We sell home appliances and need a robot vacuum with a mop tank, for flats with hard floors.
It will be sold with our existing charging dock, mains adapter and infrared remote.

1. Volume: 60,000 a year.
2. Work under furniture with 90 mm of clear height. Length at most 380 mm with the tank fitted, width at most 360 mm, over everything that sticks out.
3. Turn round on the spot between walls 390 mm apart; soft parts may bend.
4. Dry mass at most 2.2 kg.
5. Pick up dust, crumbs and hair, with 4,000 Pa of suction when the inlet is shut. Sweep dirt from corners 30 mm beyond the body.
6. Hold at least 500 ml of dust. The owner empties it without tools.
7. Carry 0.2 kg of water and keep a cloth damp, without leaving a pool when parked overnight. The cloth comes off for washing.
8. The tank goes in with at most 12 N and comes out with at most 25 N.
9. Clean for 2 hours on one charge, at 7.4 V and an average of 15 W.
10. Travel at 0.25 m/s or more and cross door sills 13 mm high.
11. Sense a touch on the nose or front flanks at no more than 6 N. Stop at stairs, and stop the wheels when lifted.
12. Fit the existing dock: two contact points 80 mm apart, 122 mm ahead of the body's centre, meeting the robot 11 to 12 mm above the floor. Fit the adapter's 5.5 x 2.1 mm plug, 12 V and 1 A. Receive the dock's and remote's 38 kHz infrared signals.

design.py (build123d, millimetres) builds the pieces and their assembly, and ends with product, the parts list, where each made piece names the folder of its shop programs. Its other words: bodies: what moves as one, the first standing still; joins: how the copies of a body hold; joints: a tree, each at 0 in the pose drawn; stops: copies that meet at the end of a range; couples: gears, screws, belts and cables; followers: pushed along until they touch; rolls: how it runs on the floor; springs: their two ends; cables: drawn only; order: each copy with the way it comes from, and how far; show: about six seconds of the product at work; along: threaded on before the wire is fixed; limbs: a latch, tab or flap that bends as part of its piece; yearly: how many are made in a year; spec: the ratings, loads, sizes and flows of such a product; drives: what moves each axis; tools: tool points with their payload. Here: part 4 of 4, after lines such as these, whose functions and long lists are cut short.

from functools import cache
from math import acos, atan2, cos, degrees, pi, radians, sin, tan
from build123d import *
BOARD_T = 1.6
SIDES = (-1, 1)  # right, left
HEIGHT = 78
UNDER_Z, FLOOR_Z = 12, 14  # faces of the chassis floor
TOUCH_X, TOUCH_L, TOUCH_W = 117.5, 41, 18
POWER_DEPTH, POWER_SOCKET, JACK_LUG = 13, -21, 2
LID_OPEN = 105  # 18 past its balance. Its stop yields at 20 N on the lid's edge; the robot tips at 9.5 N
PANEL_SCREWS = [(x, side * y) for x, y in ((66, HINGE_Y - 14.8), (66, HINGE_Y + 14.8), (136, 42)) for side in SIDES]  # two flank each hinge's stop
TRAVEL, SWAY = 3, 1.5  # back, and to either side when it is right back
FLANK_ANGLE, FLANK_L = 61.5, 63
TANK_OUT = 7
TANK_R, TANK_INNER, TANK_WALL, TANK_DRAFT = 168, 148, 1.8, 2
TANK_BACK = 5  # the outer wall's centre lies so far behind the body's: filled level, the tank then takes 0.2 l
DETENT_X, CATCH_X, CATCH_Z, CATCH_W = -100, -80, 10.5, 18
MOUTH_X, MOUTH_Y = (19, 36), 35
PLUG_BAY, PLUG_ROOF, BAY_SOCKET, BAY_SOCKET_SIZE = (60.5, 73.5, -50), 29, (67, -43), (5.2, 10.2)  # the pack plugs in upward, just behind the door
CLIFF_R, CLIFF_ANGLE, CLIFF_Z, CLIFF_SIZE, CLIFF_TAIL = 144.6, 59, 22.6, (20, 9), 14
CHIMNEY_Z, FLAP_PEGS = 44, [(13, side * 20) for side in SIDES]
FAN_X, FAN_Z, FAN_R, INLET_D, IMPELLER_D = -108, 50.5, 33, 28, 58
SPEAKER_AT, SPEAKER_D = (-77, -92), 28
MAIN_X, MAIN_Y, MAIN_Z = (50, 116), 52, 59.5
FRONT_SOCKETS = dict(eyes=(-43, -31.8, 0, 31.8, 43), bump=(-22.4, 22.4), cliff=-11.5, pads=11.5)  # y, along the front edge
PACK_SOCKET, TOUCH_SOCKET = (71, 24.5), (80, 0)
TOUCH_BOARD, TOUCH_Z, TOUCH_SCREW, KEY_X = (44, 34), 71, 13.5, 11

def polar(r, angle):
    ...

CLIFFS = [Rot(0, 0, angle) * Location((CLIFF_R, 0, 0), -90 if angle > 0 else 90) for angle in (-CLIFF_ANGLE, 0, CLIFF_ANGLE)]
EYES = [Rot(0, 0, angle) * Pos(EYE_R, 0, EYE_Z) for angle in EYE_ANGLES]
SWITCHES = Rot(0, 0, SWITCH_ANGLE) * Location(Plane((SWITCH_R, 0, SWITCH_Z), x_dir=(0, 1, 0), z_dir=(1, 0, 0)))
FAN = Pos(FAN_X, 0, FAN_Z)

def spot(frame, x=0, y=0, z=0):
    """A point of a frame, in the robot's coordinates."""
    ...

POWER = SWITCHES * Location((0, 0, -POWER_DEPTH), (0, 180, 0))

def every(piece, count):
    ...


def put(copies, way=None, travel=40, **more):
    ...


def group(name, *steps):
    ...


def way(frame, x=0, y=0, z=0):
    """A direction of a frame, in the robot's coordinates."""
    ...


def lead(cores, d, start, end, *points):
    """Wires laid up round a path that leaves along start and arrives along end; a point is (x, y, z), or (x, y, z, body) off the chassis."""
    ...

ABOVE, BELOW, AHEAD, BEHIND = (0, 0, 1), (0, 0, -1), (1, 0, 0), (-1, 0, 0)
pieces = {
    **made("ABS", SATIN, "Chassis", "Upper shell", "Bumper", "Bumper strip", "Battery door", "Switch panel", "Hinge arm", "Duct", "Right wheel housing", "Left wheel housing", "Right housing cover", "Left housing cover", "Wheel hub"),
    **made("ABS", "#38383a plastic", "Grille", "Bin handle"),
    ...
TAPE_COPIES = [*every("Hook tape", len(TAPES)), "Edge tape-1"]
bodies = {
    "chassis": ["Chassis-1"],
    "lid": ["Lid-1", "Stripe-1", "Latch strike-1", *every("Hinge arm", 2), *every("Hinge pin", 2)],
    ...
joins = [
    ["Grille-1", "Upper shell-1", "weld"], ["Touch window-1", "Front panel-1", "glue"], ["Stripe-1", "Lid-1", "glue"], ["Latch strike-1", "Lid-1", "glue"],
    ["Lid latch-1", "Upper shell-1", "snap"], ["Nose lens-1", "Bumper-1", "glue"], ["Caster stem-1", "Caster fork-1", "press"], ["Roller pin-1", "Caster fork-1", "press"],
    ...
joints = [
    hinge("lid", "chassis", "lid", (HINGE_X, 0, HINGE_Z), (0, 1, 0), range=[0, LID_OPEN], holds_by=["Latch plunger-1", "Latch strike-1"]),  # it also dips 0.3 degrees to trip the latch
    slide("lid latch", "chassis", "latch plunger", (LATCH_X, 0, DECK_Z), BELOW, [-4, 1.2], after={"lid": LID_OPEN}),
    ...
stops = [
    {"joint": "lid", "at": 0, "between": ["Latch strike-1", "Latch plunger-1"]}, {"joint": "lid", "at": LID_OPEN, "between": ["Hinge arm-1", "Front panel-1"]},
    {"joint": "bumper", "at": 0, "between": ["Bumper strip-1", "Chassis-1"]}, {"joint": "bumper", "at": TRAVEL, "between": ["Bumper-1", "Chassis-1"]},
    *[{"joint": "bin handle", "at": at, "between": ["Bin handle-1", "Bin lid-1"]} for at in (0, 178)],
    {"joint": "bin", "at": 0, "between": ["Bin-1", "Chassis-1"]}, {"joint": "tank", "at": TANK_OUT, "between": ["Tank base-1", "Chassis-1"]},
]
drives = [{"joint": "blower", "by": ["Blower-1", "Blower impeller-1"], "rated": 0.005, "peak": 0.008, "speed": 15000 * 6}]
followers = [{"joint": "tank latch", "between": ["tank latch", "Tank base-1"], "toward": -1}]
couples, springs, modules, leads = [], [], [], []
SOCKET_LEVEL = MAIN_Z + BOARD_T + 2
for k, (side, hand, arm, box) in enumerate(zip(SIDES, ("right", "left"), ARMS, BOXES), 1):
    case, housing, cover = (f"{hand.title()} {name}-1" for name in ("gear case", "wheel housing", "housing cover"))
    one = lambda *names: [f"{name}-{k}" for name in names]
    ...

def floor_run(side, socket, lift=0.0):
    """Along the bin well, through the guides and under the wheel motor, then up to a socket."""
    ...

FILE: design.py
cables = leads + [
    *lead(6, 1.3, way(POWER, z=1), (0, -1, 0), spot(POWER, POWER_SOCKET, 0, BOARD_T), (-77, 108, 57), (-76, 98, 42), (-73, 88, 24), *floor_run(1, "switch")),
    *lead(4, 1.1, (0, -1, 0), (0, 1, 0), (FAN_X, -17.6, FAN_Z + 16), (-104, -32, 67), (-90, -54, 62), (-80, -76, 36), (-72, -83, 22), *floor_run(-1, "blower")),
    *lead(2, 0.8, ABOVE, (0, 1, 0), (SPEAKER_AT[0], SPEAKER_AT[1] + 9, FLOOR_Z + 3.6), (-73, -85, 25), *floor_run(-1, "speaker", 2.6)),
    # The pack's lead lies along the bay's corner, 90 long, so that it is plugged with the pack outside; a second lead goes on from that socket, and is plugged into the main board before this is fitted.
    *lead(3, 1.6, (-0.2, -1, -0.3), ABOVE, (53.7, 33, 16.1), (53.4, 22, 15.7), (53.4, 0, 15.7), (53.4, -26, 15.7), (53.9, -34, 15.7), (58, -38.4, 16.2), (64.5, -41.5, 18), (*BAY_SOCKET, PLUG_ROOF - 4)),
    *lead(3, 1.6, ABOVE, (0, 1, 0), (*BAY_SOCKET, PLUG_ROOF + 13), (67, -42.5, 51), (67.5, -37, 56.6), (68, -28, 57), (70.5, 0, 57), (PACK_SOCKET[0], PACK_SOCKET[1] - 4, MAIN_Z - 2.2)),
    # The touch board's lead is 180 long, so that it is plugged with the shell standing on edge beside the chassis.
    *lead(6, 0.7, ABOVE, AHEAD, (*TOUCH_SOCKET, MAIN_Z + BOARD_T), (79, -4, 68.4), (76, -17, 68.8), (68, -27, 68.8), (57, -22, 68.8), (55, 0, 68.8), (56, 26, 68.8), (63, 40, 68.8), (78, 42, 68.8), (87, 31, 68.8), (87, 14, 68.6),
          (89, 3, 67.8), (TOUCH_X - TOUCH_BOARD[0] / 2 + 1, 0, TOUCH_Z - BOARD_T - 2)),
    *lead(4, 0.8, ABOVE, BEHIND, spot(CLIFFS[1], 0, 0, CLIFF_Z + BOARD_T), (145, -6, 31), (144, -17, 35), (136, -17, 52), (126, -12, 62), (MAIN_X[1], FRONT_SOCKETS["cliff"], SOCKET_LEVEL)),
    *[wire for eye, y in zip(EYES, FRONT_SOCKETS["eyes"]) for wire in
      lead(5, 0.8, ABOVE, BEHIND, spot(eye, 6.3, 0, BOARD_T), spot(eye, 4, 0, 13), *([(110, y * 1.9, 56), (124, y * 1.4, 61), (124, y * 1.08, SOCKET_LEVEL)] if abs(y) > 40 else [(128, y * 1.15, 61)]), (MAIN_X[1], y, SOCKET_LEVEL))],
]

PANEL_OUT = way(SWITCHES, z=1)
order = modules + [
    group("caster", put("Caster fork-1"), put("Caster stem-1", ABOVE, 15), put("Caster clip-1", ABOVE, 10), put("Caster roller-1", BELOW, 25), put("Roller pin-1", (0, -1, 0), 25)),
    group("blower", put(["Blower-1", "Blower impeller-1"]), put(every("Grommet", 3), ABOVE, 10)),
    group("duct", put("Duct-1"), put("Duct seal-1", AHEAD, 10), put("Inlet seal-1", ABOVE, 10)),
    group("switches", put("Switch panel-1"), put(["Power switch-1", "Power switch rocker-1"], PANEL_OUT, 25), put("Charging jack-1", PANEL_OUT, 20),
          put("Jack nut-1", [-v for v in PANEL_OUT], 20), put("Power board-1", [-v for v in PANEL_OUT], 15)),
    group("HEPA", put("HEPA filter-1"), put("Filter seal-1", BEHIND, 10)),
    group("primary filter", put("Filter frame-1"), put("Filter mesh-1", BEHIND, 10)),
    group("bin lid", put("Bin lid-1"), put("Bin gasket-1", BELOW, 20)),
    group("bin", put("Bin-1"), put("Bin flap-1", ABOVE, 30), put("@HEPA", ABOVE, 55), put("Filter pad-1", ABOVE, 55), put("@primary filter", ABOVE, 55), put("@bin lid", ABOVE, 20),
          put("Bin handle-1", ABOVE, 15), put("Handle pin-1", (0, -1, 0), 15), put("Handle pin-2", (0, 1, 0), 15)),
    group("lid", put("Lid-1"), put("Stripe-1", ABOVE, 10), put("Latch strike-1", BELOW, 10), put("@right hinge", BELOW, 10), put("@left hinge", BELOW, 10)),
    group("touch board", put("Touch board-1"), put(every("Key pad", 2), ABOVE, 10)),
    group("front panel", put("Front panel-1"), put("Touch window-1", ABOVE, 10), put("@touch board", BELOW, 15), put(every("Touch screw", 2), BELOW, 15)),
    group("shell", put("Upper shell-1"), put("Grille-1", AHEAD, 15), put(["Lid latch-1", "Latch plunger-1"], ABOVE, 20), put("@lid", ABOVE, 30), put("@front panel", ABOVE, 20), put(every("Panel screw", len(PANEL_SCREWS)), BELOW, 15)),
    group("bumper", put("Bumper-1"), put("Nose lens-1", BEHIND, 15), *[put(f"Flank lens-{k}", (*polar(-1, side * FLANK_ANGLE), 0), 15) for k, side in enumerate(SIDES, 1)]),
    *[group(f"cliff hood {k}", put(f"Cliff hood-{k}"), put(f"Cliff window-{k}", BELOW, 10)) for k in (1, 2, 3)],
    group("battery", put("Battery-1"), put("Battery pad-1", ABOVE, 10)),
    group("tank", put("Tank base-1"), put(every("Wick", 4), BELOW, 10), put("Tank top-1", ABOVE, 40), put(every("Sealing washer", 3), ABOVE, 15), put(every("Tank screw", 3), ABOVE, 15), put("Fill plug-1", ABOVE, 15),
          put(TAPE_COPIES, BELOW, 10), put("Mop cloth-1", BELOW, 10)),
    put("Chassis-1"),
    put(every("Charging contact", 2), ABOVE, 60), put(every("Contact screw", 4), ABOVE, 50),
    put("@caster", BELOW, 50), put("Battery socket-1", ABOVE, 45),
    put("Nozzle lip-1", BELOW, 15), put("Nozzle frame-1", BELOW, 15), put(every("Nozzle screw", 5), BELOW, 15), put("Mouth seal-1", ABOVE, 55),
    put("Tank latch-1", BELOW, 15), put(every("Tank latch screw", 2), BELOW, 20), put("Speaker-1", ABOVE, 55),
    *[put(f"@cliff hood {k}", ABOVE, 55) for k in (1, 2, 3)], put(every("Cliff board", 3), ABOVE, 50), put(every("Cliff screw", 3), ABOVE, 50),
    put("@right module", ABOVE, 70), put("@left module", ABOVE, 70), put(every("Module screw", 6), ABOVE, 55),
    put("@right brush drive", ABOVE, 60), put("@left brush drive", ABOVE, 60), put(every("Brush case screw", 6), ABOVE, 45),
    put("@duct", ABOVE, 55), put(every("Duct screw", 2), ABOVE, 50), put("@blower", ABOVE, 25), put(every("Blower washer", 3), ABOVE, 15), put(every("Blower screw", 3), ABOVE, 20),
    *[put([f"Bumper switch-{k}", f"Bumper switch lever-{k}"], ABOVE, 50) for k in (1, 2)], put(every("Bumper switch screw", 2), ABOVE, 50),
    put(every("Infrared board", 5), ABOVE, 35), put(every("Infrared screw", 5), ABOVE, 40), put("@switches", ABOVE, 30),
    put("Main board-1", ABOVE, 15), put(every("Board screw", 4), ABOVE, 20),
    put("@bin", ABOVE, 60),
    put("@shell", ABOVE, 65), put(every("Shell screw", 6), BELOW, 70),
    put(every("Bumper spring", 2), AHEAD, 30), put("@bumper", AHEAD, 150), put("Bumper strip-1", BELOW, 15), put(every("Strip screw", 4), BELOW, 20),
    put("@battery", BELOW, 55), put("Battery door-1", BELOW, 15), put(every("Door screw", 4), BELOW, 20),
    put(every("Felt washer", 2), BELOW, 15), put("@right brush", BELOW, 15), put("@left brush", BELOW, 15), put(every("Brush screw", 2), BELOW, 15),
    put("@tank", BEHIND, 160),
]

product = {
    "name": "Robot vacuum with mop tank",
    "yearly": 60000,
    "pieces": pieces,
    "bodies": bodies,
    "joins": joins,
    "joints": joints,
    "stops": stops,
    "drives": drives,
    "couples": couples,
    "followers": followers,
    "springs": springs,
    "limbs": [
        {"name": "tank latch", "of": "Tank latch-1", "box": [[DETENT_X - 6, -CATCH_W, 0], [CATCH_X - 4, CATCH_W, FLOOR_Z]], "at": [CATCH_X - 4, 0, CATCH_Z + 0.75], "axis": [0, 1, 0], "range": [0, 5.5]},
        {"name": "bin flap", "of": "Bin flap-1", "box": [[MOUTH_X[0] - 2, -40, CHIMNEY_Z - 1], [MOUTH_X[1] + 3, 40, CHIMNEY_Z + 2]], "at": [MOUTH_X[0] - 2, 0, CHIMNEY_Z + 1], "axis": [0, -1, 0], "range": [0, 60]},
    ],
    "rolls": {"along": [1, 0, 0], "wheels": [["right wheel", "Tyre-1"], ["left wheel", "Tyre-2"], ["caster roller", "Caster roller-1"]]},
    "tools": [{"on": "Tank top-1", "at": [-TANK_R - TANK_BACK, 0, 20], "payload_kg": 0.2}],
    "cables": cables,
    "order": order,
    "show": [
        {"move": {"lid": LID_OPEN}, "seconds": 0.8},
        {"move": {"lid": 0, "tank": TANK_OUT}, "seconds": 0.8},
        {"move": {"roll": 400, "right brush": 1080, "left brush": 1080, "blower": 7200, "bin flap": 60}, "seconds": 2.4, "steady": True},
        {"move": {"bumper": TRAVEL}, "seconds": 0.2},
        {"move": {"bumper": 0, "caster swivel": 180}, "seconds": 0.4},
        {"move": {"roll": 150, "right brush": 1800, "left brush": 1800, "blower": 12000}, "seconds": 1.5, "steady": True},
    ],
    "spec": {
        "size": [None, None, HEIGHT], "grams": 2000, "volts": 7.4, "watts": 15, "run_hours": 2,
        "flows": [{"of": "air", "bar": 0.04, "in": [sum(MOUTH_X) / 2, 0, UNDER_Z + 1], "out": spot(FAN, -35, 21, 6.5), "open": {"bin flap": 60}, "bore": 8}],
    },
}
